Builders of conveyors, bucket elevators and packaging machines need a foot-mounted worm gear reducer. It goes between a 3.7 kW, 1,400 rpm motor and a slow machine shaft that lies at right angles to the motor. The machine's own keyed shaft slides into the reducer from whichever side suits the plant. The motor drives through a flexible coupling.

The drive runs all day in either direction, in dusty halls beside packed goods, so it must not drip. Fitters must be able to renew shaft seals without opening the gear case. Loads that could run back have their own brake. The reducer is placed by hoist on existing base frames. Some customers have thicker machine shafts, and the same product should be able to take these with a larger bore.

We expect to sell 2,000 a year.

| Need | Target or limit |
|---|---|
| Output speed | 27 to 34 rpm |
| Continuous output torque at 3.7 kW | at least 800 N m |
| Peak output torque, both directions | 2,000 N m |
| Coupling | bore 35 mm, key 10 x 8 (DIN 6885), hub up to 110 mm long, drawn on by an M12 screw |
| Machine shaft | 50 mm, key 14 mm wide; up to 65 mm to order |
| Base frame | four M24 bolts, 195 mm apart along the motor's axis, 290 mm across; output axis 220 mm above the base |
| Overall size, shaft end included | 600 x 420 x 520 mm |
| Mass without oil | 100 kg |
| Room temperature | 0 to 40 °C, continuous duty |
| Leakage | no drips; seals renewed from outside |
| Factory cost | 1,800 US dollars |

## Design

**What the teeth must carry**

The motor gives 3,700 W / 146.6 rad/s = 25.2 N m. One worm start on 46 teeth turns the output at 1,400 / 46 = 30.4 rpm. Two starts on 92 teeth would waste less power, but at the same centres the pitch falls from 16.8 to 9.2 mm and the root stress rises by about two thirds. Bronze teeth need the thickness more than this drive needs the efficiency.

The worm's pitch diameter is ten modules, so its lead angle is 5.7°. With an assumed friction of 0.021 in polyglycol, the mesh passes on 82%. Less about 0.2 kW for seals, bearings and churning, that is 77%, or 25.2 x 46 x 0.77 = about 895 N m.

At the 2,000 N m peak, the 246.4 mm wheel pushes the worm along its axis with 2 x 2,000 / 0.2464 = 16.2 kN. I design the thrust path for 17.4 kN. The separating force is 16.2 x tan 20° = 5.9 kN.

**150 mm centres, worm on top**

I estimate the wear rating of a chill-cast bronze rim at 1,090 N m on 150 mm centres, still to be tested. Even if it fell only with the square of the centres, 125 mm would leave 757 N m, below the 800 asked for. At 175 mm everything grows, and mass is already tight.

The base frame fixes the output axis at 220 mm. A worm below the wheel would lie 70 mm above the base, and its bearing heads have a radius of 89 mm, so they would go through the frame. The worm goes on top. Oil stands 24 mm below its axis, so the 64.3 mm thread still dips 8 mm. The input seal's lip is wetted too.

**Feet on the covers**

Feet cast on the housing would send the wheel's load through a cover joint before it reached the base. I put the feet on the two side covers, which also hold the wheel's bearings. The housing becomes a drum with a tunnel across its top, and one cover pattern serves both sides, which helps the cost.

The price is that two separate castings must give four level soles. A dowel in each joint fixes the angle, and each sole is milled from its own spigot and dowel hole.

At peak, each joint passes 1,000 N m, or 7 kN at the 143 mm screw radius. Four M12 screws at about 38 kN each hold 15 kN at a friction of 0.1. The spigots take the direct push.

**Iron, in spite of the weight**

Aluminium would save mass. But over the 324 mm between the worm bearings' outer faces, a 60 K rise would open the end play by 324 x 12e-6 x 60 = 0.23 mm more than iron does. Housing, covers and cap are cast iron. At 2,000 a year sand casting suits them: cores form the 8 mm drum wall and the oil room, and the covers carry 1° of draft. Both axes are bored in one clamping, which holds the centres and the right angle.

**Worm and its thrust**

Case hardening would distort the thread and call for thread grinding. I use 31CrMoV9 steel, turned, nitrided and polished; nitriding hardly moves it. Only journals, seal collar and input end are ground.

Two 60 x 100 x 30 taper bearings sit against the shaft's shoulders. Thrust goes to the housing's front wall or, in reverse, to the blind cap. There, four M10 screws carry 17.4 / 4 = 4.35 kN each, 75 MPa on 58 mm², against a preload of about 26 kN. A worm 40 K hotter than its housing grows 0.15 mm, so the cold play is 0.18 mm. Steel shims under the cap set it.

Taken as a plain 40 mm bar over 294 mm, the worm bends about 0.13 mm at peak. Whether the teeth still bear properly then has to be worked out; if not, the worm needs a thicker core.

**Bronze only where it slides**

The thread slides at about 3.9 m/s, which calls for tin bronze. To save cost, only a ring is CuSn12. Its web is 14 mm thick against a 42 mm toothed face, which saves about 4.5 kg of bronze over a full-width ring.

The ring is pressed on a ductile iron hub and clamped by twelve M10 screws. At 26 kN each and a friction of 0.1, they hold 12 x 26 x 0.1 x 0.084 = 2.6 kN m. Two 10 mm dowels back them up against shocks.

The tooth gaps are throated, because straight helical gaps would touch the worm only in a point. They are hobbed by radial feed, with a one-start hob of the worm's form, 68 mm across its rounded tips. At an assumed 40 m/min and 0.2 mm of feed per turn of the wheel, the cut takes about 15 minutes, or 500 hours a year. Milling on five axes would take an estimated 7.7 hours each, or 15,400 machine hours a year, and work against the cost aim.

**A hub for two shaft sizes**

The 50 mm bore and its keyway run right through, so the machine's shaft can enter from either side. At peak the key pushes with 2,000 / 0.025 = 80 kN. A 200 mm key bears over 186 x 3.5 mm, so 123 MPa, a third of the hub iron's 370 MPa yield.

The hub is 110 mm across at its bearings. Bored to 65 mm with a keyway 4.4 mm deep, it keeps 18 mm of iron under the seals. That room costs mass.

**Oil, seals and bought parts**

Bearings, keys, dowels, screws, plugs and seals are standard sizes. The seals are FKM for the hot oil, have a second lip against dust and sit flush in the outer faces, where they can be levered out. O-rings seal the three spigots. A breather high on the input head keeps pressure off the lips. Level and drain plugs complete the oil fittings, and two M10 threads on top take lifting eyes. DIN 580 allows 170 kg on each at up to 45°, against about 116 kg with oil.

**Order of assembly**

1. Pass the front bearing cup in through a side opening and seat it.
2. Press the cones on the worm and slide it in from the rear.
3. Fit the far cover with dowel, O-ring and shims.
4. Build the wheel: dowels, rim, washers and screws, ball bearings.
5. Draw the worm back 70 mm and raise it 10.5 mm. Slide the 259 mm wheel through the 262 mm opening, lower the worm into mesh, and fit the near cover.
6. Add the rear cup, O-ring, shims and cap, and set the play.
7. Fit seals, key and plugs, and stick on the two signs.

**Check against the brief**

| Target | Verdict |
|---|---|
| Output speed | met, 30.4 rpm within 27 to 34 |
| Continuous torque | to be tested; about 895 N m calculated, bearing life still to be worked out |
| Peak torque | to be tested; the joints hold by calculation, the bronze teeth are unproven and need their root stress worked out first |
| Coupling | met; 35 mm end, 128 mm long for the 110 mm hub, 10 x 8 key, M12 thread |
| Machine shaft | met; 50 mm, with room for 65 mm |
| Base frame | met; 26 mm holes at 195 x 290 mm, axis at 220 mm |
| Overall size | met as drawn, 530 x 370 x 460 mm; the fan and guard must fit within 600 x 420 x 520 mm too |
| Mass | missed; estimated 109 kg without oil |
| Room temperature | missed at the upper estimate, 115 °C oil against 110 °C; see below. Cold start at 0 °C to be tested |
| Leakage | drips to be tested; seals come out from outside |
| Cost | not costed; needs quotes before release, also for the fan and ductile covers; served by the bronze ring, its hobbed teeth, the single cover pattern and standard bought parts |

Weak spots; the first two must be cured before release, the rest stay open until settled as noted:
- **Heat.** The losses are about 0.85 kW. I estimate the oil 60 to 75 K above the room, so 100 to 115 °C in a 40 °C hall, against 110 °C for the oil. The case gets nearly as hot and would burn a hand. A fan on the worm shaft, with a guard round it, must cool it. The air flow has to be worked out, and both parts add mass. The case carries a hot-surface sign on each side, and the manual must call for a barrier wherever people can reach it.
- **Mass.** Both covers must be cast in ductile iron with thinner feet and walls, to shed the 9 kg and whatever the cooling adds. Their strength at peak has to be worked out, and the iron costs more.
- **Soles.** After a cover is refitted, they agree only within about 0.1 mm. The manual must have the gap shimmed at the base frame.
- **Short keys.** A 110 mm key in the hub raises the pressure to 238 MPa. Buyers must be asked whether their shafts can take 200 mm; no answer is in yet.
- **Holding.** The lead angle does not lock safely, so hanging loads need their brake, which the brief provides.
- **Castings.** Chills at the heavy places may leave hard spots under the cutters, so the first castings need checking. Any chill that does so must be moved.

The model that follows doesn't have the fan, its guard or the lighter covers yet.

design.py (build123d, millimetres) builds the pieces and their assembly, and ends with product, the parts list, where each made piece names the folder of its shop programs. Its other words: bodies: what moves as one, the first standing still; joins: how the copies of a body hold; joints: a tree, each at 0 in the pose drawn; couples: gears, screws, belts and cables; order: each copy with the way it comes from, and how far; show: about six seconds of the product at work; yearly: how many are made in a year; spec: the ratings, loads, sizes and flows of such a product; aside: pushed off its place meanwhile; fills: oil, gas, sand, potting or vacuum in a vessel, not drawn.

FILE: design.py
"""Foot-mounted worm gear reducer, 46:1, with a solid input shaft above a hollow output."""
from math import atan2, degrees, hypot, pi, radians, sqrt, tan

from build123d import *


# Gear set: one right-hand start with 5.7 degrees of lead
CENTRES, TEETH, DIAMETER_FACTOR, PRESSURE_ANGLE, BACKLASH = 150, 46, 10, 20, 0.18
MODULE = 2 * CENTRES / (TEETH + DIAMETER_FACTOR)
LEAD, WHEEL_D, WORM_D = pi * MODULE, TEETH * MODULE, DIAMETER_FACTOR * MODULE
WORM_TIP_D, WORM_ROOT_D = WORM_D + 2 * MODULE, WORM_D - 2.4 * MODULE
ROOT_WIDTH = LEAD / 2 - (WORM_D - WORM_ROOT_D) * tan(radians(PRESSURE_ANGLE))

# Bought parts: bore, outside, width
JOURNAL_D, CUP_D, TAPER_W, CUP_W = 60, 100, 30, 23  # ISO 355 33112
RACEWAY = [(90, TAPER_W - CUP_W), (78, TAPER_W)]  # the cup's, from its wide end
HUB_D, BALL_D, BALL_W = 110, 170, 28  # ISO 15 6022
COLLAR_D, IN_SEAL_D, IN_SEAL_W = 55, 72, 8  # DIN 3760 seal, flush in the end face
OUT_SEAL_D, OUT_SEAL_W = 130, 12  # DIN 3760 seals, flush in the bosses
SEAL_ROOM, SEAL_RAMP, COLLAR_NOSE_D, HUB_NOSE_D = 0.5, 4.5, 51, 104.6  # DIN 3760 seat depth and lead-ins
CORD, GLAND_W, GLAND_DEPTH = 3, 3.6, 2.4  # metric O-rings round the spigots
PORT_D, PORT_PITCH, PLUG_L, PORT_DEPTHS = 16.66, 1.337, 12, (22, 25)  # ISO 228 G3/8
COVER_M, CAP_M, RIM_M, SCREW_L, RIM_SCREW_L = 12, 10, 10, 30, 35  # ISO 4762, class 8.8; sunk flush in covers and cap
SCREW_HEAD, CLEAR, COUNTERBORE = {10: 16, 12: 18}, {10: 11, 12: 13.5}, {10: 18, 12: 20}
TAP_DRILL, TAP_DEPTH, DRILL_DEPTH = {10: 8.5, 12: 10.2, PORT_D: 15.25}, 24, 29
DOWEL_D, DOWEL_L, DOWEL_TIGHT, DOWEL_SLIP = 10, 35, 9.98, 10.03  # ISO 2338 and its reamed holes
LEAF, FINE_LEAF = 0.2, 0.05  # shims, added or left out to set the end play and to centre the wheel
SHIM = 2 * LEAF + 2 * FINE_LEAF
WORM_PLAY, HUB_PLAY = 0.18, 0.08  # cold; the warm worm takes up 0.15
SPIGOT_L, SPIGOT_PLAY, BEARING_GRIP = 11, 0.06, 0.02
DRAFT, WALL, FILLET, LEAD_IN = 1, 8, 3, 2
EDGE = 0.5  # chamfer on the cut edges that a hand meets

# Housing, about the wheel's axis
AXIS_HEIGHT = 220
DRUM_D, FLANGE_D, COVER_ROOM_D, OPENING_D, DRUM_W, ROOM_W, HOUSING_W = 306, 320, 326, 262, 112, 116, 143
TUNNEL_L, TUNNEL_W, TUNNEL_H, ROOF_W, CHEEK_H = 206, 140, 142, 84, 62
HEAD_D, HEAD_W, END_X = 178, 170, 190
FIN_Y, FIN_T, FIN_TOE, FIN_TOP = (-43, -17, 17, 43), 8, (123, -147), (148, -30)
BOLT_CIRCLE, BOLT_BOSS_D, BOLT_BOSS_Y = 286, 28, 34  # bosses keep the tapped holes blind
DOWEL_ANGLE, DOWEL_DEPTH = 204, 23  # a dowel in each side holds the four soles in one plane
SHOULDER_X, ABUTMENT_D, THROAT_D, END_WALL, CUP_BOSS_D, POCKET_D = 132, 90, 66, 16, 118, 147
CUP_X = SHOULDER_X + TAPER_W
OILWAY_W, OILWAY_L = 20, 14  # three windows behind the front cup feed it and the seal, and take a puller's jaws
PAD_D, PAD_BASE_D, PAD_H, PAD_X, PAD_R = 28, 48, 24, 152, HEAD_D / 2 + 1
VENT = Vector(0, 1, 1).normalized()
PORTS = {"Breather": Plane(VENT * PAD_R + (PAD_X, 0, CENTRES), z_dir=VENT),  # also the filler; the cup's boss screens it from spray
         "Level plug": Plane((PAD_X, 86, 126), z_dir=(0, 1, 0)),  # the worm's thread, rollers and seal lip dip in the oil
         "Drain plug": Plane((-6, 0, -161), z_dir=Vector(0, 0, -1).rotate(Axis.Y, 20))}  # leans out for the key
EYE_M, EYES = 10, [Plane((x, 0, CENTRES + PAD_R)) for x in (-PAD_X, PAD_X)]  # blind threads for the fitter's DIN 580 eye bolts
SIGN_SIDE, SIGN_T, SIGN_AT = 50, 0.5, (PAD_X, CENTRES, HEAD_W / 2)  # hot-surface signs on the heads' flat sides, placed as seen from each cover

# Foot cover: z outward from its joint face, y up from the wheel's axis
COVER_Y = HOUSING_W / 2 + SHIM
FLOOR_Z, RIM_Z, WEB_Z, BOSS_Z, LEDGE_Z, TOE_Z = 10, 22, 39, 46, 66, 113
RIM_BORE, BOSS_BASE_D, BOSS_TOP_D, LUG_D, LUG_CIRCLE = 296, 228, 194, 38, 280
RIB_T, RIB_SLOPE, RIB_ANGLES = 10, 22, (22.5, 67.5, 112.5, 157.5, 247.5, 292.5)
FOOT_L, FOOT_T, FOOT_GAP, LEDGE_T = 336, 31, 132, 14
FOOT_HOLE_D, FOOT_HOLE_PITCH, FOOT_HOLE_Z = 26, 195, 73  # ISO 273, for M24
SIDE_T, SIDE_LEAN, SIDE_TOP, BULGE_AT, BULGE_R = 14, 17, 32, (112, -88), 42
BEARING_Z, BEARING_BOSS_D, BALL_ABUTMENT_D, SPIGOT_BORE = 26, 196, 158, 242
DOWEL_LUG_D, DOWEL_HOLE_DEPTH = 24, 14

# Blind cap, sunk into the far end
CAP_D, CAP_T, CAP_CIRCLE, CAP_FLOOR = 148, 18, 122, 10
CAP_X = END_X - CAP_T
CAP_SPIGOT_L = CAP_X - CUP_X - WORM_PLAY

# Worm shaft: DIN 6885 key, DIN 332 tapped centre
INPUT_D = 35
COLLAR_X, TIP_X, ROOT_R = 212, 340, 1
TIP_M, TIP_CENTRE_D, TIP_TAP_DEPTH, TIP_DRILL_DEPTH = 12, 19.8, 28, 37  # the centre has no protecting chamfer
KEY_L, KEY_W, KEY_H, KEY_DEPTH, KEY_CORNER, KEY_X = 100, 10, 8, 5, 0.5, 276
KEYSEAT_W = KEY_W - 0.03  # P9
THREAD_L, NECK_D, SHOULDER_D, SHOULDER_L, TAIL_CENTRE_D = 90, 40, 70, 12, 10
TAIL_X = CUP_X + 2

# Hollow hub: bore and DIN 6885 keyway run right through
BORE_D, KEYWAY_W, KEYWAY_DEPTH = 50, 14, 3.8
HUB_L, RECESS_D, RECESS_DEPTH, NOTCH_W, NOTCH_TO, NOTCH_R = 246, 76, 5, 22, 46, 3.5
HUB_WAIST_D, RIM_SEAT_D, HUB_FLANGE_D, HUB_FLANGE_T = 122, 132, 192, 20
LAND_D, LAND_L = HUB_D - 0.2, 23  # the bearings pass clear over the seal lands, which stay within h11
HUB_SHOULDER = COVER_Y + BEARING_Z - BALL_W - HUB_PLAY / 2

# Wheel rim: its press fit centres it, screws clamp it, two dowels lead it on and key it against shocks
FACE_W, RING_BORE, RIM_WEB_T, RIM_CIRCLE, RIM_SCREWS, RIM_GRIP = 42, 202, 14, 168, 12, 0.1
WHEEL_OUTSIDE_D, WHEEL_THROAT_R = 259, WORM_D / 2 - MODULE
WASHER_BORE, WASHER_D, WASHER_T = 10.5, 20, 2  # ISO 7089, spreads the screws' load on the bronze

WORM_PLANE = Plane((0, 0, CENTRES), x_dir=(0, 1, 0), z_dir=(1, 0, 0))
COVER_BOLTS = PolarLocations(BOLT_CIRCLE / 2, 4, 45).locations
COVER_LUGS = PolarLocations(LUG_CIRCLE / 2, 4, 45).locations
COVER_DOWEL = Rot(Z=DOWEL_ANGLE) * Pos(X=BOLT_CIRCLE / 2)
CAP_BOLTS = PolarLocations(CAP_CIRCLE / 2, 4, 45).locations
CAP_JACKS = PolarLocations(CAP_CIRCLE / 2, 2).locations  # threads in which two of its screws jack the cap out
RIM_BOLTS = PolarLocations(RIM_CIRCLE / 2, RIM_SCREWS).locations
RIM_DOWELS = PolarLocations(RIM_CIRCLE / 2, 2, 180 / RIM_SCREWS).locations
JOINT_FACES = [Plane((0, way * HOUSING_W / 2, 0), x_dir=(-way, 0, 0), z_dir=(0, way, 0)) for way in (-1, 1)]
CAP_FACE = WORM_PLANE.offset(SHIM - CAP_X).reverse()
# The housing's seats for covers and cap: joint faces, their diameter, bore, its depth, screw places, thread
SEATS = [(JOINT_FACES, COVER_ROOM_D, OPENING_D, HOUSING_W, COVER_BOLTS, COVER_M),
         ([CAP_FACE], CAP_D + 1, CUP_D, CAP_X - SHIM + CUP_X, CAP_BOLTS, CAP_M)]
MOUTH_L, MOUTHS = 1.2, [(WORM_PLANE.offset(END_X), IN_SEAL_D), (CAP_FACE.offset(-GLAND_W), CUP_D)]  # lead-ins for seal and rear cup
UP, DOWN = (Align.CENTER, Align.CENTER, Align.MIN), (Align.CENTER, Align.CENTER, Align.MAX)


def turned(*corners):
    """A solid about Z through corners (diameter, z) or (diameter, z, fillet radius)."""
    with BuildPart() as solid:
        with BuildSketch(Plane.XZ) as section:
            Polygon(*[(d / 2, z) for d, z, *_ in corners], align=None)
            for d, z, radius in (c for c in corners if len(c) == 3):
                fillet(section.vertices().sort_by_distance((d / 2, z))[0], radius)
        revolve(axis=Axis.Z)
    return solid.part


def both_ends(*corners):
    """The corners, followed by their mirror image in z = 0."""
    return [*corners, *[(d, -z, *radius) for d, z, *radius in reversed(corners)]]


def spigot(bore, length):
    """Corners of a spigot from the joint face down, with a lead-in for its O-ring."""
    d = bore - SPIGOT_PLAY
    return [(d, 0), (d, LEAD_IN - length), (d - LEAD_IN, -length)]


def tapped_hole(size, thread=TAP_DEPTH, depth=DRILL_DEPTH):
    drill = TAP_DRILL[size]
    return turned((0, 0), (size, 0), (size, -thread), (drill, -thread), (drill, -depth), (0, -depth))


def tunnel(inset, half_length):
    """The eight-sided worm tunnel, which flares at 45 degrees into two round heads with flat sides."""
    with BuildPart() as part:
        for x in (-END_X - WALL, -TUNNEL_L / 2, TUNNEL_L / 2, END_X + WALL):
            with BuildSketch(WORM_PLANE.offset(x)):
                ridge = (0, TUNNEL_H / 2 + ROOF_W / 2 * tan(radians(DRAFT)))  # draft on the roof
                half = [*both_ends((ROOF_W / 2, -TUNNEL_H / 2), (TUNNEL_W / 2, -CHEEK_H / 2)), ridge]
                Polygon(*half, *[(-y, -z) for y, z in half], align=None)
                if grow := abs(x) - TUNNEL_L / 2 - inset:
                    offset(amount=grow, kind=Kind.INTERSECTION)
        loft(ruled=True)
        with BuildSketch(WORM_PLANE):
            Circle(HEAD_D / 2 - inset)
            Rectangle(HEAD_W - 2 * inset, 2 * HEAD_D, mode=Mode.INTERSECT)
        extrude(amount=half_length, both=True, mode=Mode.INTERSECT)
    return part.part


def housing_body():
    """The outside of the housing: flanged drum, tunnel, fins, and pads for plugs and eye bolts."""
    with BuildPart() as body:
        with Locations(Plane.XZ):
            add(turned((DRUM_D + 1, 0), *both_ends((DRUM_D, DRUM_W / 2, FILLET), (FLANGE_D, DRUM_W / 2), (FLANGE_D - 1, HOUSING_W / 2),
                                                   (0, HOUSING_W / 2))))
        add(tunnel(0, END_X))
        with BuildSketch(*[Plane.XZ.offset(y) for y in FIN_Y]):
            Polygon(FIN_TOE, FIN_TOP, *[(-x, z) for x, z in (FIN_TOP, FIN_TOE)], align=None)
        extrude(amount=FIN_T / 2, both=True)
        fillet(body.edges(Select.NEW).filter_by(lambda edge: edge.length > 2 * FIN_T), FILLET)
        with Locations(*PORTS.values(), *EYES):
            Cone(PAD_BASE_D / 2, PAD_D / 2, PAD_H, align=DOWN)
    return body.part


def housing_room():
    """The cored oil room, with bosses for screws and dowels, and a way through and a lead-in for the front bearing."""
    with BuildPart() as room:
        add(tunnel(WALL, SHOULDER_X))
        fillet(room.edges(), FILLET)
        with Locations(WORM_PLANE):
            add(turned((CUP_BOSS_D, SHOULDER_X - 1), (POCKET_D, SHOULDER_X - 1), (POCKET_D - 2, END_X - END_WALL, FILLET),
                       (CUP_BOSS_D + 2, END_X - END_WALL, FILLET)))
        with Locations((SHOULDER_X, 0, CENTRES)):  # a rib under the front eye bolt
            Box(END_X, BOLT_BOSS_D, HEAD_D, align=(Align.MIN, Align.CENTER, Align.MIN), mode=Mode.SUBTRACT)
        with BuildSketch(WORM_PLANE.offset(END_X - END_WALL)), PolarLocations(CUP_D / 2, 3, -90):
            Rectangle((CUP_BOSS_D + POCKET_D) / 2 - CUP_D, OILWAY_W)
        extrude(amount=-OILWAY_L)
        with Locations(Plane.XZ.offset(ROOM_W / 2), Plane.ZX.offset(ROOM_W / 2)):
            Cylinder(COVER_ROOM_D / 2 + WALL, HEAD_W, align=UP, mode=Mode.SUBTRACT)
        with Locations(Plane.XZ):
            add(turned((DRUM_D - 2 * WALL + 1, 0), *both_ends((DRUM_D - 2 * WALL, ROOM_W / 2, WALL), (0, ROOM_W / 2))))
        with BuildSketch(*[face.offset(BOLT_BOSS_Y - HOUSING_W / 2) for face in JOINT_FACES]):
            with Locations(*COVER_BOLTS, COVER_DOWEL):
                Circle(BOLT_BOSS_D / 2)
                Rectangle(BOLT_BOSS_D, BOLT_BOSS_D, align=(Align.MIN, Align.CENTER))
        extrude(amount=HEAD_W / 2, mode=Mode.SUBTRACT)
        with Locations(WORM_PLANE):
            add(turned((0, -SHOULDER_X), (CUP_D + 4, -SHOULDER_X), (CUP_D + 4, SHOULDER_X), (ABUTMENT_D, SHOULDER_X + TAPER_W / 2),
                       (ABUTMENT_D, END_X - END_WALL, FILLET), (0, END_X - END_WALL)))
    return room.part


def make_housing():
    with BuildPart() as housing:
        add(housing_body())
        add(housing_room(), mode=Mode.SUBTRACT)
        for faces, flange_d, bore, depth, bolts, size in SEATS:
            with Locations(*faces):
                Cylinder(flange_d / 2, RIM_Z, align=UP, mode=Mode.SUBTRACT)
                Cylinder(bore / 2, depth, align=DOWN, mode=Mode.SUBTRACT)
                Hole(bore / 2 + GLAND_DEPTH, GLAND_W)
                with Locations(*bolts):
                    add(tapped_hole(size), mode=Mode.SUBTRACT)
        with Locations(*JOINT_FACES), Locations(COVER_DOWEL):
            Cylinder(DOWEL_TIGHT / 2, DOWEL_DEPTH + 1, align=DOWN, mode=Mode.SUBTRACT)
        with Locations(WORM_PLANE.offset(END_X)):
            CounterBoreHole(THROAT_D / 2, IN_SEAL_D / 2, IN_SEAL_W + SEAL_ROOM, END_WALL)
        for mouth, bore in MOUTHS:
            with Locations(mouth):
                Cone(bore / 2, bore / 2 + 0.5, MOUTH_L, align=DOWN, mode=Mode.SUBTRACT)
        with Locations(*PORTS.values()):
            add(tapped_hole(PORT_D, *PORT_DEPTHS), mode=Mode.SUBTRACT)
        with Locations(*EYES):
            add(tapped_hole(EYE_M), mode=Mode.SUBTRACT)
        chamfer(housing.edges(Select.LAST).group_by(Axis.Z)[-1], EDGE)
        rear, *_, front = housing.faces().filter_by(Plane.YZ).sort_by(Axis.X)
        chamfer(rear.edges() + front.outer_wire().edges(), EDGE)
    return housing.part


def foot():
    """Two pads with leaning, bulged side walls, joined by a web and a ledge; the soles still have their stock."""
    top, sole = FOOT_T - AXIS_HEIGHT, -AXIS_HEIGHT - 5
    outer, inner = FOOT_L / 2, FOOT_L / 2 - SIDE_T
    lean = (SIDE_TOP - top) * tan(radians(SIDE_LEAN))
    with BuildPart() as part:
        with BuildSketch(Plane.XY.offset(FLOOR_Z)) as side:
            with Locations(BULGE_AT):
                Circle(BULGE_R)
            Polygon((0, top), (inner, top), (inner - lean, SIDE_TOP), (0, SIDE_TOP), align=None, mode=Mode.SUBTRACT)
            Polygon((FOOT_GAP / 2, sole), (outer, sole), (outer, top), (outer - lean, SIDE_TOP), (inner - lean, SIDE_TOP),
                    (inner, top), (FOOT_GAP / 2, top), align=None)
            with Locations(BULGE_AT):
                Circle(BULGE_R - SIDE_T, mode=Mode.SUBTRACT)
            fillet(side.vertices().filter_by_position(Axis.Y, top + 1, 0) + [side.vertices().sort_by_distance((inner, top))[0]], FILLET)
        extrude(amount=TOE_Z - FLOOR_Z, taper=DRAFT)
        split(bisect_by=Plane((0, top, TOE_Z)).rotated((-RIB_SLOPE, 0, 0)), keep=Keep.BOTTOM)
        mirror(about=Plane.YZ)
        with BuildSketch(Plane.XY.offset(FLOOR_Z)), Locations((0, top - LEDGE_T / 2)):
            Rectangle(FOOT_HOLE_PITCH, LEDGE_T)
        extrude(amount=LEDGE_Z - FLOOR_Z, taper=DRAFT)
        with BuildSketch(Plane.XY.offset(RIM_Z)):  # outside the rim, the foot's back is level with the rim's face
            Circle(FOOT_L)
            Circle((FLANGE_D + RIM_BORE) / 4, mode=Mode.SUBTRACT)
        extrude(amount=-RIM_Z, mode=Mode.SUBTRACT)
        with BuildPart():
            with BuildSketch(Plane.XY.offset(RIM_Z)):
                middle = outer - SIDE_T / 2
                Polygon((-middle, top - WALL), (middle, top - WALL), (middle - lean, SIDE_TOP), (lean - middle, SIDE_TOP), align=None)
                with Locations((0, BULGE_AT[1])), GridLocations(2 * BULGE_AT[0], 0, 2, 1):
                    Circle(BULGE_R - SIDE_T / 2)
            extrude(amount=WEB_Z - RIM_Z)
            for place, d in ((Pos(), RIM_BORE), *[(lug, LUG_D) for lug in COVER_LUGS[2:]]):
                with Locations(place * Pos(Z=RIM_Z)):
                    Cone(d / 2, d / 2 + 0.5, WEB_Z - RIM_Z, align=UP, mode=Mode.SUBTRACT)
        web = part.faces().filter_by(Plane.XY).filter_by_position(Axis.Z, WEB_Z - 1, WEB_Z + 1)
        walls = part.faces().filter_by(lambda face: face.bounding_box().max.Z > BOSS_Z)
        fillet(web.edges() & walls.edges(), FILLET)
    return part.part


def cover_body():
    """The foot cover without its seats and holes."""
    with BuildPart() as rib:
        with BuildSketch(Plane.XY.offset(FLOOR_Z)), Locations(((BOSS_TOP_D + RIM_BORE) / 4, 0)):
            Rectangle((RIM_BORE - BOSS_TOP_D) / 2 + WALL, RIB_T)
        extrude(amount=BOSS_Z - FLOOR_Z, taper=DRAFT)
        split(bisect_by=Plane((RIM_BORE / 2, 0, RIM_Z - 1)).rotated((0, RIB_SLOPE, 0)), keep=Keep.BOTTOM)
    with BuildPart() as body:
        add(turned((0, BOSS_Z), (BOSS_TOP_D, BOSS_Z), (BOSS_BASE_D, FLOOR_Z, FILLET), (RIM_BORE - 1, FLOOR_Z, FILLET), (RIM_BORE, RIM_Z),
                   (FLANGE_D - 1, RIM_Z), (FLANGE_D, 0), *spigot(OPENING_D, SPIGOT_L), (SPIGOT_BORE + 1, -SPIGOT_L), (SPIGOT_BORE, 0, FILLET),
                   (BEARING_BOSS_D + WALL, 0, FILLET), (BEARING_BOSS_D, BEARING_Z - BALL_W - 1), (0, BEARING_Z - BALL_W - 1)))
        with Locations(*[Rot(Z=angle) for angle in RIB_ANGLES]):
            add(rib.part)
        with Locations((0, 0, FLOOR_Z)), Locations(*COVER_LUGS):  # screw lugs, each tied to the boss
            Cone(LUG_D / 2 + 0.5, LUG_D / 2, RIM_Z - FLOOR_Z, align=UP)
        with BuildSketch(Plane.XY.offset(FLOOR_Z)), Locations(*COVER_LUGS):
            Rectangle(LUG_D, RIB_T, align=(Align.MAX, Align.CENTER))
        extrude(amount=RIM_Z - FLOOR_Z, taper=DRAFT)
        with Locations(COVER_DOWEL * Pos(Z=FLOOR_Z)):
            Cone(DOWEL_LUG_D / 2 + 0.5, DOWEL_LUG_D / 2, RIM_Z - FLOOR_Z, align=UP)
        add(foot())
    return body.part


COVER_SEATS = [(BALL_D + 2, BEARING_Z - BALL_W - 1), (BALL_D, BEARING_Z - BALL_W), (BALL_D, BEARING_Z), (BALL_ABUTMENT_D, BEARING_Z),
               (BALL_ABUTMENT_D, BEARING_Z + 4), (HUB_WAIST_D, BEARING_Z + 4), (HUB_WAIST_D, BOSS_Z - OUT_SEAL_W - SEAL_ROOM),
               (OUT_SEAL_D, BOSS_Z - OUT_SEAL_W - SEAL_ROOM), (OUT_SEAL_D, BOSS_Z - LEAD_IN), (OUT_SEAL_D + 1, BOSS_Z)]


def make_foot_cover():
    sole = Plane((0, -AXIS_HEIGHT, FOOT_HOLE_Z), x_dir=(1, 0, 0), z_dir=(0, -1, 0))
    with BuildPart() as cover:
        add(cover_body())
        add(turned((0, COVER_SEATS[0][1]), *COVER_SEATS, (0, BOSS_Z)), mode=Mode.SUBTRACT)
        chamfer(cover.edges().filter_by(GeomType.CIRCLE).filter_by_position(Axis.Z, -EDGE, EDGE).sort_by(SortBy.RADIUS)[-1], EDGE)
        split(bisect_by=sole, keep=Keep.BOTTOM)
        with Locations(sole), GridLocations(FOOT_HOLE_PITCH, 0, 2, 1):
            Hole(FOOT_HOLE_D / 2, FOOT_T)
        chamfer(cover.edges().group_by(Axis.Y)[0] + cover.edges(Select.LAST).filter_by(GeomType.ELLIPSE), EDGE)
        with Locations((0, 0, RIM_Z)), Locations(*COVER_BOLTS):
            CounterBoreHole(CLEAR[COVER_M] / 2, COUNTERBORE[COVER_M] / 2, COVER_M, RIM_Z)
        chamfer(cover.edges(Select.LAST).group_by(Axis.Z)[-1], EDGE)
        with Locations(COVER_DOWEL):
            Cylinder(DOWEL_SLIP / 2, DOWEL_HOLE_DEPTH, align=UP, mode=Mode.SUBTRACT)
    return cover.part


CAP_HOLLOW = [(ABUTMENT_D - 2, -CAP_SPIGOT_L), (ABUTMENT_D - 4, CAP_T - CAP_FLOOR, FILLET), (0, CAP_T - CAP_FLOOR)]


def make_blind_cap():
    with BuildPart() as cap:
        add(turned((0, CAP_T), (CAP_D - 2, CAP_T), (CAP_D, CAP_T - 1), (CAP_D, EDGE), (CAP_D - 2 * EDGE, 0),
                   *spigot(CUP_D, CAP_SPIGOT_L), *CAP_HOLLOW))
        with Locations((0, 0, CAP_T)), Locations(*CAP_BOLTS):
            CounterBoreHole(CLEAR[CAP_M] / 2, COUNTERBORE[CAP_M] / 2, CAP_M, CAP_T)
        with Locations(*CAP_JACKS):
            Hole(CAP_M / 2)
        chamfer(cap.faces().sort_by(Axis.Z)[-1].inner_wires().edges(), EDGE)
    return cap.part


COVER_SHIM = FLANGE_D - 1, OPENING_D + 1, [*COVER_BOLTS, COVER_DOWEL], CLEAR[COVER_M]
CAP_SHIM = CAP_D, CUP_D + 1, CAP_BOLTS + CAP_JACKS, CLEAR[CAP_M]


def shim(thickness, outside, bore, holes, hole_d):
    with BuildPart() as part:
        with BuildSketch():
            Circle(outside / 2)
            Circle(bore / 2, mode=Mode.SUBTRACT)
            with Locations(*holes):
                Circle(hole_d / 2, mode=Mode.SUBTRACT)
        extrude(amount=thickness)
    return part.part


def make_cover_shim():
    return shim(LEAF, *COVER_SHIM)


def make_fine_cover_shim():
    return shim(FINE_LEAF, *COVER_SHIM)


def make_cap_shim():
    return shim(LEAF, *CAP_SHIM)


def make_fine_cap_shim():
    return shim(FINE_LEAF, *CAP_SHIM)


def worm_outline(stock=0):
    """Corners of the worm shaft from tip to tail, with stock on the diameters that are ground."""
    end, collar, journal = INPUT_D + stock, COLLAR_D + stock, JOURNAL_D + BEARING_GRIP + stock
    neck = SHOULDER_X - SHOULDER_L
    middle = both_ends((JOURNAL_D - 2, TAIL_X), (journal, TAIL_X - 2 - stock), (journal, SHOULDER_X), (SHOULDER_D, SHOULDER_X), (SHOULDER_D, neck),
                       (NECK_D, neck - (SHOULDER_D - NECK_D)), (NECK_D, (THREAD_L + WORM_TIP_D - NECK_D) / 2), (WORM_TIP_D, THREAD_L / 2))
    return [(INPUT_D - 2, TIP_X), (end, TIP_X - 1 - stock / 2), (end, COLLAR_X), (COLLAR_NOSE_D, COLLAR_X),
            (collar, COLLAR_X - SEAL_RAMP - stock), (collar, TAIL_X), *middle]


def make_worm_shaft():
    depth = (WORM_TIP_D - WORM_ROOT_D) / 2 + 0.5
    with BuildPart() as groove:  # one turn of the thread: turned, nitrided and polished instead of ground
        with BuildLine():
            Helix(LEAD, LEAD, WORM_D / 2)
        with BuildSketch(Plane.XZ):
            Polygon(*both_ends((WORM_ROOT_D / 2, -ROOT_WIDTH / 2),
                               (WORM_ROOT_D / 2 + depth, -ROOT_WIDTH / 2 - depth * tan(radians(PRESSURE_ANGLE)))), align=None)
        sweep(is_frenet=True)
    with BuildPart() as shaft:
        add(turned((0, TIP_X), *worm_outline(), (0, -TAIL_X)), rotation=(0, 0, 45))
        circles, shoulders = shaft.edges().filter_by(GeomType.CIRCLE), (-SHOULDER_X, SHOULDER_X, TAIL_X, COLLAR_X)
        fillet([circles.filter_by_position(Axis.Z, z - 0.1, z + 0.1).sort_by(SortBy.RADIUS)[0] for z in shoulders], ROOT_R)
        for turn in range(-4, 4):
            with Locations((0, 0, (turn + 0.25) * LEAD)):
                add(groove.part, mode=Mode.SUBTRACT)
        with BuildSketch(Plane.ZX.offset(INPUT_D / 2 - KEY_DEPTH)), Locations((KEY_X, 0)):
            SlotOverall(KEY_L, KEYSEAT_W)
        extrude(amount=KEY_H, mode=Mode.SUBTRACT)
        fillet(shaft.edges(Select.LAST).group_by(Axis.Y)[0], KEY_CORNER)
        with Locations((0, 0, TIP_X)):
            add(tapped_hole(TIP_M, TIP_TAP_DEPTH, TIP_DRILL_DEPTH), mode=Mode.SUBTRACT)
        for end, d in ((Pos(Z=TIP_X), TIP_CENTRE_D), (Pos(Z=-TAIL_X) * Rot(X=180), TAIL_CENTRE_D)):
            with Locations(end):
                Cone(0, d / 2, d / 2 / tan(radians(30)), align=DOWN, mode=Mode.SUBTRACT)
    return shaft.part


def hub_outline(stock=0):
    """Corners of the hub's outside from the rim's end to the flange's, with stock on the diameters that are ground."""
    land, seat, end, flange = LAND_D + stock, HUB_D + BEARING_GRIP + stock, HUB_L / 2, -RIM_WEB_T / 2
    ends = both_ends((HUB_NOSE_D, end), (land, end - SEAL_RAMP - stock), (land, end - LAND_L), (seat, end - LAND_L - 1),
                     (seat, HUB_SHOULDER), (HUB_WAIST_D, HUB_SHOULDER))
    fit = RIM_SEAT_D + RIM_GRIP
    return [*ends[:6], (HUB_WAIST_D, 2 - flange), (fit - 2, 2 - flange), (fit + stock, -flange - stock), (fit + stock, flange),
            (HUB_FLANGE_D, flange), (HUB_FLANGE_D, flange - HUB_FLANGE_T), (HUB_WAIST_D, flange - HUB_FLANGE_T), *ends[6:]]


def make_hollow_hub():
    floor = HUB_L / 2 - RECESS_DEPTH
    mouths = both_ends((RECESS_D, HUB_L / 2), (RECESS_D, floor), (BORE_D + 2, floor), (BORE_D, floor - 1))
    with BuildPart() as hub:
        add(turned(*reversed(hub_outline()), *mouths))
        Box(BORE_D / 2 + KEYWAY_DEPTH, KEYWAY_W, HUB_L, align=(Align.MIN, Align.CENTER, Align.CENTER), mode=Mode.SUBTRACT)
        with BuildSketch(Plane.XY.offset(floor), Plane.XY.offset(-HUB_L / 2)):
            RectangleRounded(NOTCH_TO, NOTCH_W, NOTCH_R, align=(Align.MIN, Align.CENTER))
        extrude(amount=RECESS_DEPTH, mode=Mode.SUBTRACT)
        far, *_, near = hub.faces().sort_by(Axis.Z)
        chamfer((far.inner_wires() + near.inner_wires()).edges(), EDGE)
        chamfer(hub.edges().filter_by(GeomType.CIRCLE).group_by(SortBy.RADIUS)[-1], EDGE)
        with Locations(*RIM_BOLTS):
            Hole(RIM_M / 2)
        with Locations(*RIM_DOWELS):
            Hole(DOWEL_TIGHT / 2)
    return hub.part


def flank(z, side):
    """Points, from tip to root, of the flank that the worm rolls out in the wheel at z from its middle plane."""
    rise, lean = LEAD / (2 * pi), tan(radians(PRESSURE_ANGLE))
    first, last = CENTRES - WHEEL_OUTSIDE_D / 2, sqrt((WORM_TIP_D / 2 + BACKLASH) ** 2 - z ** 2)
    for share in (0, 0.25, 0.5, 0.75, 1):
        height = first + (last - first) * share  # from the worm's axis
        radius = hypot(height, z)
        thread = side * (LEAD / 4 + BACKLASH / 2 + (WORM_D / 2 - radius) * lean) + rise * atan2(z, height)
        contact = (height - WORM_D / 2) / (side * lean * height / radius + rise * z / radius ** 2)
        yield Vector(CENTRES - height, contact).rotate(Axis.Z, 180 / TEETH + degrees(2 * (thread - contact) / WHEEL_D))


RIM_OUTLINE = [(RIM_SEAT_D, RIM_WEB_T / 2 - 1), (RIM_SEAT_D + 2, RIM_WEB_T / 2), (RING_BORE, RIM_WEB_T / 2), (RING_BORE, FACE_W / 2),
               (WHEEL_OUTSIDE_D - MODULE, FACE_W / 2), (WHEEL_OUTSIDE_D, (FACE_W - MODULE) / 2)]


def tooth_gap():
    """The throated gap next to +X; it meets the worm along a line."""
    with BuildPart() as gap:  # hobbed by radial feed; the hob's rounded tips leave a round root
        for k in range(-3, 4):
            z = k * (FACE_W + 2) / 6
            with BuildSketch(Plane.XY.offset(z)):
                with BuildLine():
                    left, right = Spline(*flank(z, -1)), Spline(*flank(z, 1))
                    TangentArc(left @ 1, right @ 1, tangent=left % 1)
                    Line(left @ 0, right @ 0)
                make_face()
        loft()
    return gap.part


def make_wheel_rim():
    with BuildPart() as rim:
        add(turned(*both_ends(*RIM_OUTLINE)))
        Torus(CENTRES, WHEEL_THROAT_R, mode=Mode.SUBTRACT)
        with PolarLocations(0, TEETH):
            add(tooth_gap(), mode=Mode.SUBTRACT)
        with Locations(*RIM_BOLTS):
            Hole(CLEAR[RIM_M] / 2)
        with Locations(*RIM_DOWELS):
            Hole(DOWEL_SLIP / 2)
    return rim.part


def make_ball_ring(bore, outside, balls):
    """The inner ring carries the row of balls, the outer ring has their track."""
    with BuildPart() as ring:
        add(turned((bore, 0), (outside, 0), (outside, BALL_W), (bore, BALL_W)))
        with Locations((0, 0, BALL_W / 2)):
            Torus((HUB_D + BALL_D) / 4, 9, mode=balls)
    return ring.part


def make_bearing_cone():
    return turned((JOURNAL_D, 1.5), (JOURNAL_D + 3, 0), (80, 0), *RACEWAY, (JOURNAL_D, TAPER_W))


def make_bearing_cup():
    return turned((CUP_D, TAPER_W - CUP_W), (CUP_D, TAPER_W), *reversed(RACEWAY))


def make_seal(bore, outside, width):
    """Its closed side lies on z = 0, its lip toward the oil."""
    return turned((bore, 0), (outside, 0), (outside, -width), (outside - 4, -width), (outside - 4, -2), (bore + 4, -2),
                  (bore + 4, 2 - width), (bore - 0.6, 2 - width))


def make_o_ring(bore):
    with BuildPart() as part:
        Torus((bore + CORD) / 2, CORD / 2)
    return part.part


def make_key():
    with BuildPart() as key:
        with BuildSketch():
            SlotOverall(KEY_L, KEY_W)
        extrude(amount=KEY_H)
        chamfer(key.faces().filter_by(Plane.XY).edges(), KEY_CORNER)
    return key.part


def socket_screw(d, length, head_d, head_h, key):
    with BuildPart() as screw:
        add(turned((0, -length), (d - 1.2, -length), (d, 0.6 - length), (d, 0), (head_d, 0), (head_d, head_h - 1), (head_d - 2, head_h), (0, head_h)))
        with BuildSketch(Plane.XY.offset(head_h)):
            RegularPolygon(key / 2, 6, major_radius=False)
        extrude(amount=-d / 2, mode=Mode.SUBTRACT)
    return screw.part


def make_screw(size, length=SCREW_L):
    return socket_screw(size, length, SCREW_HEAD[size], size, size - 2)


def make_dowel():
    with BuildPart() as dowel:
        Cylinder(DOWEL_D / 2, DOWEL_L, align=UP)
        chamfer(dowel.edges().filter_by(GeomType.CIRCLE), DOWEL_D / 10)
    return dowel.part


def make_washer():
    return turned((WASHER_BORE, 0), (WASHER_D, 0), (WASHER_D, WASHER_T), (WASHER_BORE, WASHER_T))


def make_drain_plug():
    return socket_screw(PORT_D, PLUG_L, head_d=22, head_h=5, key=8)


def make_hex_plug(crown_h):
    """A plug with a 22 mm hexagon and a round crown: the breather's cap, or the level plug's window."""
    with BuildPart() as plug:  # drawn solid, without vent, window or sealing ring
        Cylinder(PORT_D / 2, PLUG_L, align=DOWN)
        with BuildSketch():
            RegularPolygon(11, 6, major_radius=False)
        extrude(amount=7)
        Cylinder(9, 7 + crown_h, align=UP)
    return plug.part


def make_warning_sign():
    with BuildPart() as sign:
        with BuildSketch() as triangle:
            low = -SIGN_SIDE * sqrt(3) / 4
            Polygon((-SIGN_SIDE / 2, low), (SIGN_SIDE / 2, low), (0, -low), align=None)
            fillet(triangle.vertices(), FILLET)
        extrude(amount=SIGN_T)
    return sign.part


if __name__ == "__main__":
    centre = Pos(0, 0, AXIS_HEIGHT)
    worm = centre * WORM_PLANE.location
    worm_ends = [worm, worm * Rot(Y=180)]
    cap = worm_ends[1] * Pos(Z=CAP_X)
    sides = [centre * Rot(Z=turn) * Rot(X=90) for turn in (0, 180)]
    covers = [side * Pos(Z=COVER_Y) for side in sides]
    wheel = sides[0] * Rot(Z=90)
    leaves, fine_leaves = [Pos(Z=n * LEAF - SHIM) for n in (0, 1)], [Pos(Z=-n * FINE_LEAF) for n in (2, 1)]
    foot_cover = make_foot_cover()
    assembly = Compound(children=[
        centre * make_housing(),  # Housing-1
        *[at * foot_cover for at in covers],  # Foot cover
        *[at * leaf * make_cover_shim() for at in covers for leaf in leaves],  # Cover shim
        *[at * leaf * make_fine_cover_shim() for at in covers for leaf in fine_leaves],  # Fine cover shim
        *[at * Pos(Z=-SHIM - DOWEL_DEPTH) * COVER_DOWEL * make_dowel() for at in covers],  # Cover dowel
        *[at * Pos(Z=-SHIM - GLAND_W / 2) * make_o_ring(OPENING_D) for at in covers],  # Cover O-ring
        *[at * Pos(Z=RIM_Z - COVER_M) * bolt * make_screw(COVER_M) for at in covers for bolt in COVER_BOLTS],  # Cover screw
        *[at * Pos(Z=BOSS_Z) * make_seal(LAND_D, OUT_SEAL_D, OUT_SEAL_W) for at in covers],  # Output seal
        cap * make_blind_cap(),  # Blind cap-1
        *[cap * leaf * make_cap_shim() for leaf in leaves],  # Cap shim
        *[cap * leaf * make_fine_cap_shim() for leaf in fine_leaves],  # Fine cap shim
        cap * Pos(Z=-SHIM - GLAND_W / 2) * make_o_ring(CUP_D),  # Cap O-ring-1
        *[cap * Pos(Z=CAP_T - CAP_M) * bolt * make_screw(CAP_M) for bolt in CAP_BOLTS],  # Cap screw
        worm * make_worm_shaft(),  # Worm shaft-1
        centre * Pos(KEY_X, 0, CENTRES + INPUT_D / 2 - KEY_DEPTH) * make_key(),  # Input key-1
        worm * Pos(Z=END_X) * make_seal(COLLAR_D, IN_SEAL_D, IN_SEAL_W),  # Input seal-1
        *[at * Pos(Z=SHOULDER_X) * make_bearing_cone() for at in worm_ends],  # Worm bearing cone
        *[at * Pos(Z=SHOULDER_X) * make_bearing_cup() for at in worm_ends],  # Worm bearing cup
        wheel * make_hollow_hub(),  # Hollow hub-1
        wheel * make_wheel_rim(),  # Wheel rim-1
        *[wheel * Pos(Z=-(RIM_WEB_T + DOWEL_L) / 2) * at * make_dowel() for at in RIM_DOWELS],  # Rim dowel
        *[wheel * Pos(Z=RIM_WEB_T / 2) * bolt * make_washer() for bolt in RIM_BOLTS],  # Rim washer
        *[wheel * Pos(Z=RIM_WEB_T / 2 + WASHER_T) * bolt * make_screw(RIM_M, RIM_SCREW_L) for bolt in RIM_BOLTS],  # Rim screw
        *[at * Pos(Z=HUB_SHOULDER) * make_ball_ring(HUB_D, 129, Mode.ADD) for at in sides],  # Output bearing inner ring
        *[at * Pos(Z=HUB_SHOULDER) * make_ball_ring(151, BALL_D, Mode.SUBTRACT) for at in sides],  # Output bearing outer ring
        centre * PORTS["Breather"].location * make_hex_plug(5),  # Breather-1
        centre * PORTS["Level plug"].location * make_hex_plug(1),  # Level plug-1
        centre * PORTS["Drain plug"].location * make_drain_plug(),  # Drain plug-1
        *[side * Pos(*SIGN_AT) * make_warning_sign() for side in sides],  # Warning sign
    ])


def copies(piece, last, first=1):
    return [f"{piece}-{n}" for n in range(first, last + 1)]


def put(names, way, travel):
    return {"put": names, "from": list(way), "travel": travel}


def cover_steps(n, out):
    shims = copies("Cover shim", 2 * n, 2 * n - 1) + copies("Fine cover shim", 2 * n, 2 * n - 1)
    return [*[put([name], out, 90) for name in (f"Cover dowel-{n}", f"Cover O-ring-{n}", *shims, f"Foot cover-{n}")],
            put(copies("Cover screw", 4 * n, 4 * n - 3), out, 130)]


PAINT = "#404242 paint"
TAPER_BEARING = {"bought": "tapered roller bearing 33112, 60 x 100 x 30", "material": "bearing steel 100Cr6", "finish": "steel"}
BALL_BEARING = {"bought": "deep groove ball bearing 6022, 110 x 170 x 28", "material": "bearing steel 100Cr6", "finish": "steel"}
SEAL = {"material": "rubber FKM", "finish": "#383a3a rubber"}
PLUG_THREAD = [{"male": True, "d": PORT_D, "pitch": PORT_PITCH, "from": [0, 0, 0], "to": [0, 0, -PLUG_L]}]
FRONT, REAR, NEAR, FAR = [1, 0, 0], [-1, 0, 0], [0, -1, 0], [0, 1, 0]
WORM = ["Worm shaft-1", *copies("Worm bearing cone", 2)]

product = {
    "name": "Worm gear reducer",
    "yearly": 2000,
    "pieces": {
        "Housing": {"folder": "housing", "material": "cast iron", "finish": PAINT},
        "Foot cover": {"folder": "foot_cover", "material": "cast iron", "finish": PAINT},
        "Blind cap": {"folder": "blind_cap", "material": "cast iron", "finish": PAINT},
        "Cover shim": {"folder": "cover_shim", "material": "steel DC01", "finish": "blackened steel"},
        "Fine cover shim": {"folder": "fine_cover_shim", "material": "steel DC01", "finish": "blackened steel"},
        "Cap shim": {"folder": "cap_shim", "material": "steel DC01", "finish": "blackened steel"},
        "Fine cap shim": {"folder": "fine_cap_shim", "material": "steel DC01", "finish": "blackened steel"},
        "Worm shaft": {"folder": "worm_shaft", "material": "nitriding steel 31CrMoV9", "finish": "blackened steel"},
        "Hollow hub": {"folder": "hollow_hub", "material": "ductile iron GJS-600", "finish": "blackened steel"},
        "Wheel rim": {"folder": "wheel_rim", "material": "bronze CuSn12", "finish": "bronze"},
        "Worm bearing cone": {**TAPER_BEARING, "grams": 610},
        "Worm bearing cup": {**TAPER_BEARING, "grams": 300},
        "Output bearing inner ring": {**BALL_BEARING, "grams": 650},
        "Output bearing outer ring": {**BALL_BEARING, "grams": 1300},
        "Input seal": {"bought": "radial shaft seal DIN 3760 AS 55 x 72 x 8", **SEAL, "grams": 30},
        "Output seal": {"bought": "radial shaft seal DIN 3760 AS 110 x 130 x 12", **SEAL, "grams": 85},
        "Cover O-ring": {"bought": "ORING 262x3", "material": "rubber FKM"},
        "Cap O-ring": {"bought": "ORING 100x3", "material": "rubber FKM"},
        "Input key": {"bought": "parallel key DIN 6885 A 10 x 8 x 100", "material": "steel C45", "finish": "blackened steel", "grams": 61},
        "Cover screw": {"bought": "ISO4762 M12x30", "finish": "blackened steel"},
        "Cap screw": {"bought": "ISO4762 M10x30", "finish": "blackened steel"},
        "Rim screw": {"bought": "ISO4762 M10x35", "finish": "blackened steel"},
        "Rim washer": {"bought": "ISO7089 M10", "finish": "steel"},
        "Cover dowel": {"bought": "ISO2338 10x35", "finish": "steel"},
        "Rim dowel": {"bought": "ISO2338 10x35", "finish": "steel"},
        "Breather": {"bought": "breather valve plug G3/8 with sealing ring", "material": "steel", "finish": "blackened steel", "grams": 40, "threads": PLUG_THREAD},
        "Level plug": {"bought": "oil sight plug G3/8 with sealing ring", "material": "brass", "finish": "brass", "grams": 25, "threads": PLUG_THREAD},
        "Drain plug": {"bought": "magnetic drain plug G3/8 with sealing ring", "material": "steel", "finish": "zinc steel", "grams": 30, "threads": PLUG_THREAD},
        "Warning sign": {"bought": "hot-surface sign ISO 7010 W017, 50 mm, self-adhesive, for 150 °C", "material": "aluminium", "finish": "#f2c318 paint", "grams": 1},
    },
    "bodies": {
        "frame": ["Housing-1"],  # stands on its feet as delivered; at work the installer's four bolts hold it down
        "worm": [*WORM, "Input key-1"],
        "wheel": ["Hollow hub-1", "Wheel rim-1", *copies("Rim dowel", 2), *copies("Rim washer", RIM_SCREWS), *copies("Rim screw", RIM_SCREWS),
                  *copies("Output bearing inner ring", 2)],
    },
    "joins": [
        ["Input key-1", "Worm shaft-1", "press"], ["Wheel rim-1", "Hollow hub-1", "press"],
        *[[f"Worm bearing cone-{n}", "Worm shaft-1", "press"] for n in (1, 2)],
        *[[f"Output bearing inner ring-{n}", "Hollow hub-1", "press"] for n in (1, 2)],
        *[[f"{dowel}-{n}", seat, "press"] for dowel, seat in (("Cover dowel", "Housing-1"), ("Rim dowel", "Hollow hub-1")) for n in (1, 2)],
        # The seals are sold 0.2 to 0.5 over their bores, and drawn at the bores' size
        ["Input seal-1", "Housing-1", "press"], *[[f"Output seal-{n}", f"Foot cover-{n}", "press"] for n in (1, 2)],
        *[[ring, "Housing-1", "press"] for ring in (*copies("Cover O-ring", 2), "Cap O-ring-1")],  # shut in their glands and squeezed 19%
        *[[screw, "Hollow hub-1", "glue"] for screw in copies("Rim screw", RIM_SCREWS)],  # thread locker
        *[[screw, "Housing-1", "glue"] for screw in (*copies("Cover screw", 8), *copies("Cap screw", 4))],  # thread locker
        *[[sign, "Housing-1", "glue"] for sign in copies("Warning sign", 2)],
    ],
    "joints": [
        {"name": "input", "type": "hinge", "on": "frame", "moves": "worm", "at": [0, 0, AXIS_HEIGHT + CENTRES], "axis": FRONT},
        {"name": "output", "type": "hinge", "on": "frame", "moves": "wheel", "at": [0, 0, AXIS_HEIGHT], "axis": NEAR},
    ],
    "couples": [{"follows": "output", "drive": "input", "ratio": 1 / TEETH, "between": ["Wheel rim-1", "Worm shaft-1"]}],
    "order": [
        {"put": ["Housing-1"]},
        {"put": ["Worm bearing cup-1"], "path": [[-CUP_X, 0, 0], [0, 0, -CENTRES], [0, -HOUSING_W, 0]]},  # through the side opening
        {"group": "worm", "steps": [{"put": ["Worm shaft-1"]}, put(["Worm bearing cone-1"], FRONT, 220), put(["Worm bearing cone-2"], REAR, 50)]},
        put(["@worm"], REAR, 550),
        *cover_steps(2, FAR),
        {"group": "wheel", "steps": [{"put": ["Hollow hub-1"]}, put(copies("Rim dowel", 2), NEAR, 160), put(["Wheel rim-1"], NEAR, 160),
                                     *[put(copies(piece, RIM_SCREWS), NEAR, 160) for piece in ("Rim washer", "Rim screw")],
                                     put(["Output bearing inner ring-1", "Output bearing outer ring-1"], NEAR, 70),
                                     put(["Output bearing inner ring-2", "Output bearing outer ring-2"], FAR, 70)]},
        # The worm is drawn back and raised while the wheel slides into the far cover, and is then lowered into mesh
        {**put(["@wheel"], NEAR, 230), "aside": {name: [-70, 0, 10.5] for name in WORM}},
        *cover_steps(1, NEAR),
        *[put([name], REAR, 60) for name in ("Worm bearing cup-2", "Cap O-ring-1", *copies("Cap shim", 2), *copies("Fine cap shim", 2), "Blind cap-1")],
        put(copies("Cap screw", 4), REAR, 60),
        put(["Output seal-1"], NEAR, 40),
        put(["Output seal-2"], FAR, 40),
        put(["Input seal-1"], FRONT, 170),
        put(["Input key-1"], [0, 0, 1], 20),
        *[put([f"{name}-1"], port.z_dir, 25) for name, port in PORTS.items()],
        put(["Warning sign-1"], NEAR, 25),
        put(["Warning sign-2"], FAR, 25),
    ],
    "show": [{"move": {"input": 90 * TEETH}, "seconds": 6, "steady": True}],
    "fills": [{"in": "Housing-1", "of": "polyglycol oil", "litres": 6.3}],  # ISO VG 320, up to the level plug
    "spec": {
        "mates": [["Worm shaft-1", "keyed shaft 35", [KEY_X, 0, AXIS_HEIGHT + CENTRES], FRONT], ["Hollow hub-1", "keyed hub 50"]],
        "size": [END_X + TIP_X, 2 * (COVER_Y + TOE_Z), AXIS_HEIGHT + CENTRES + HEAD_D / 2],
        "work": [{"drive": "input", "by": "motor", "out": "output", "newtons": 895000, "rated": 25200}],  # 3.7 kW at 1400 rpm, once run in
        "loads": [{"joint": "output", "newton_metres": 2000}, {"on": "Worm shaft-1", "newtons": 17400, "way": REAR}],
    },
}
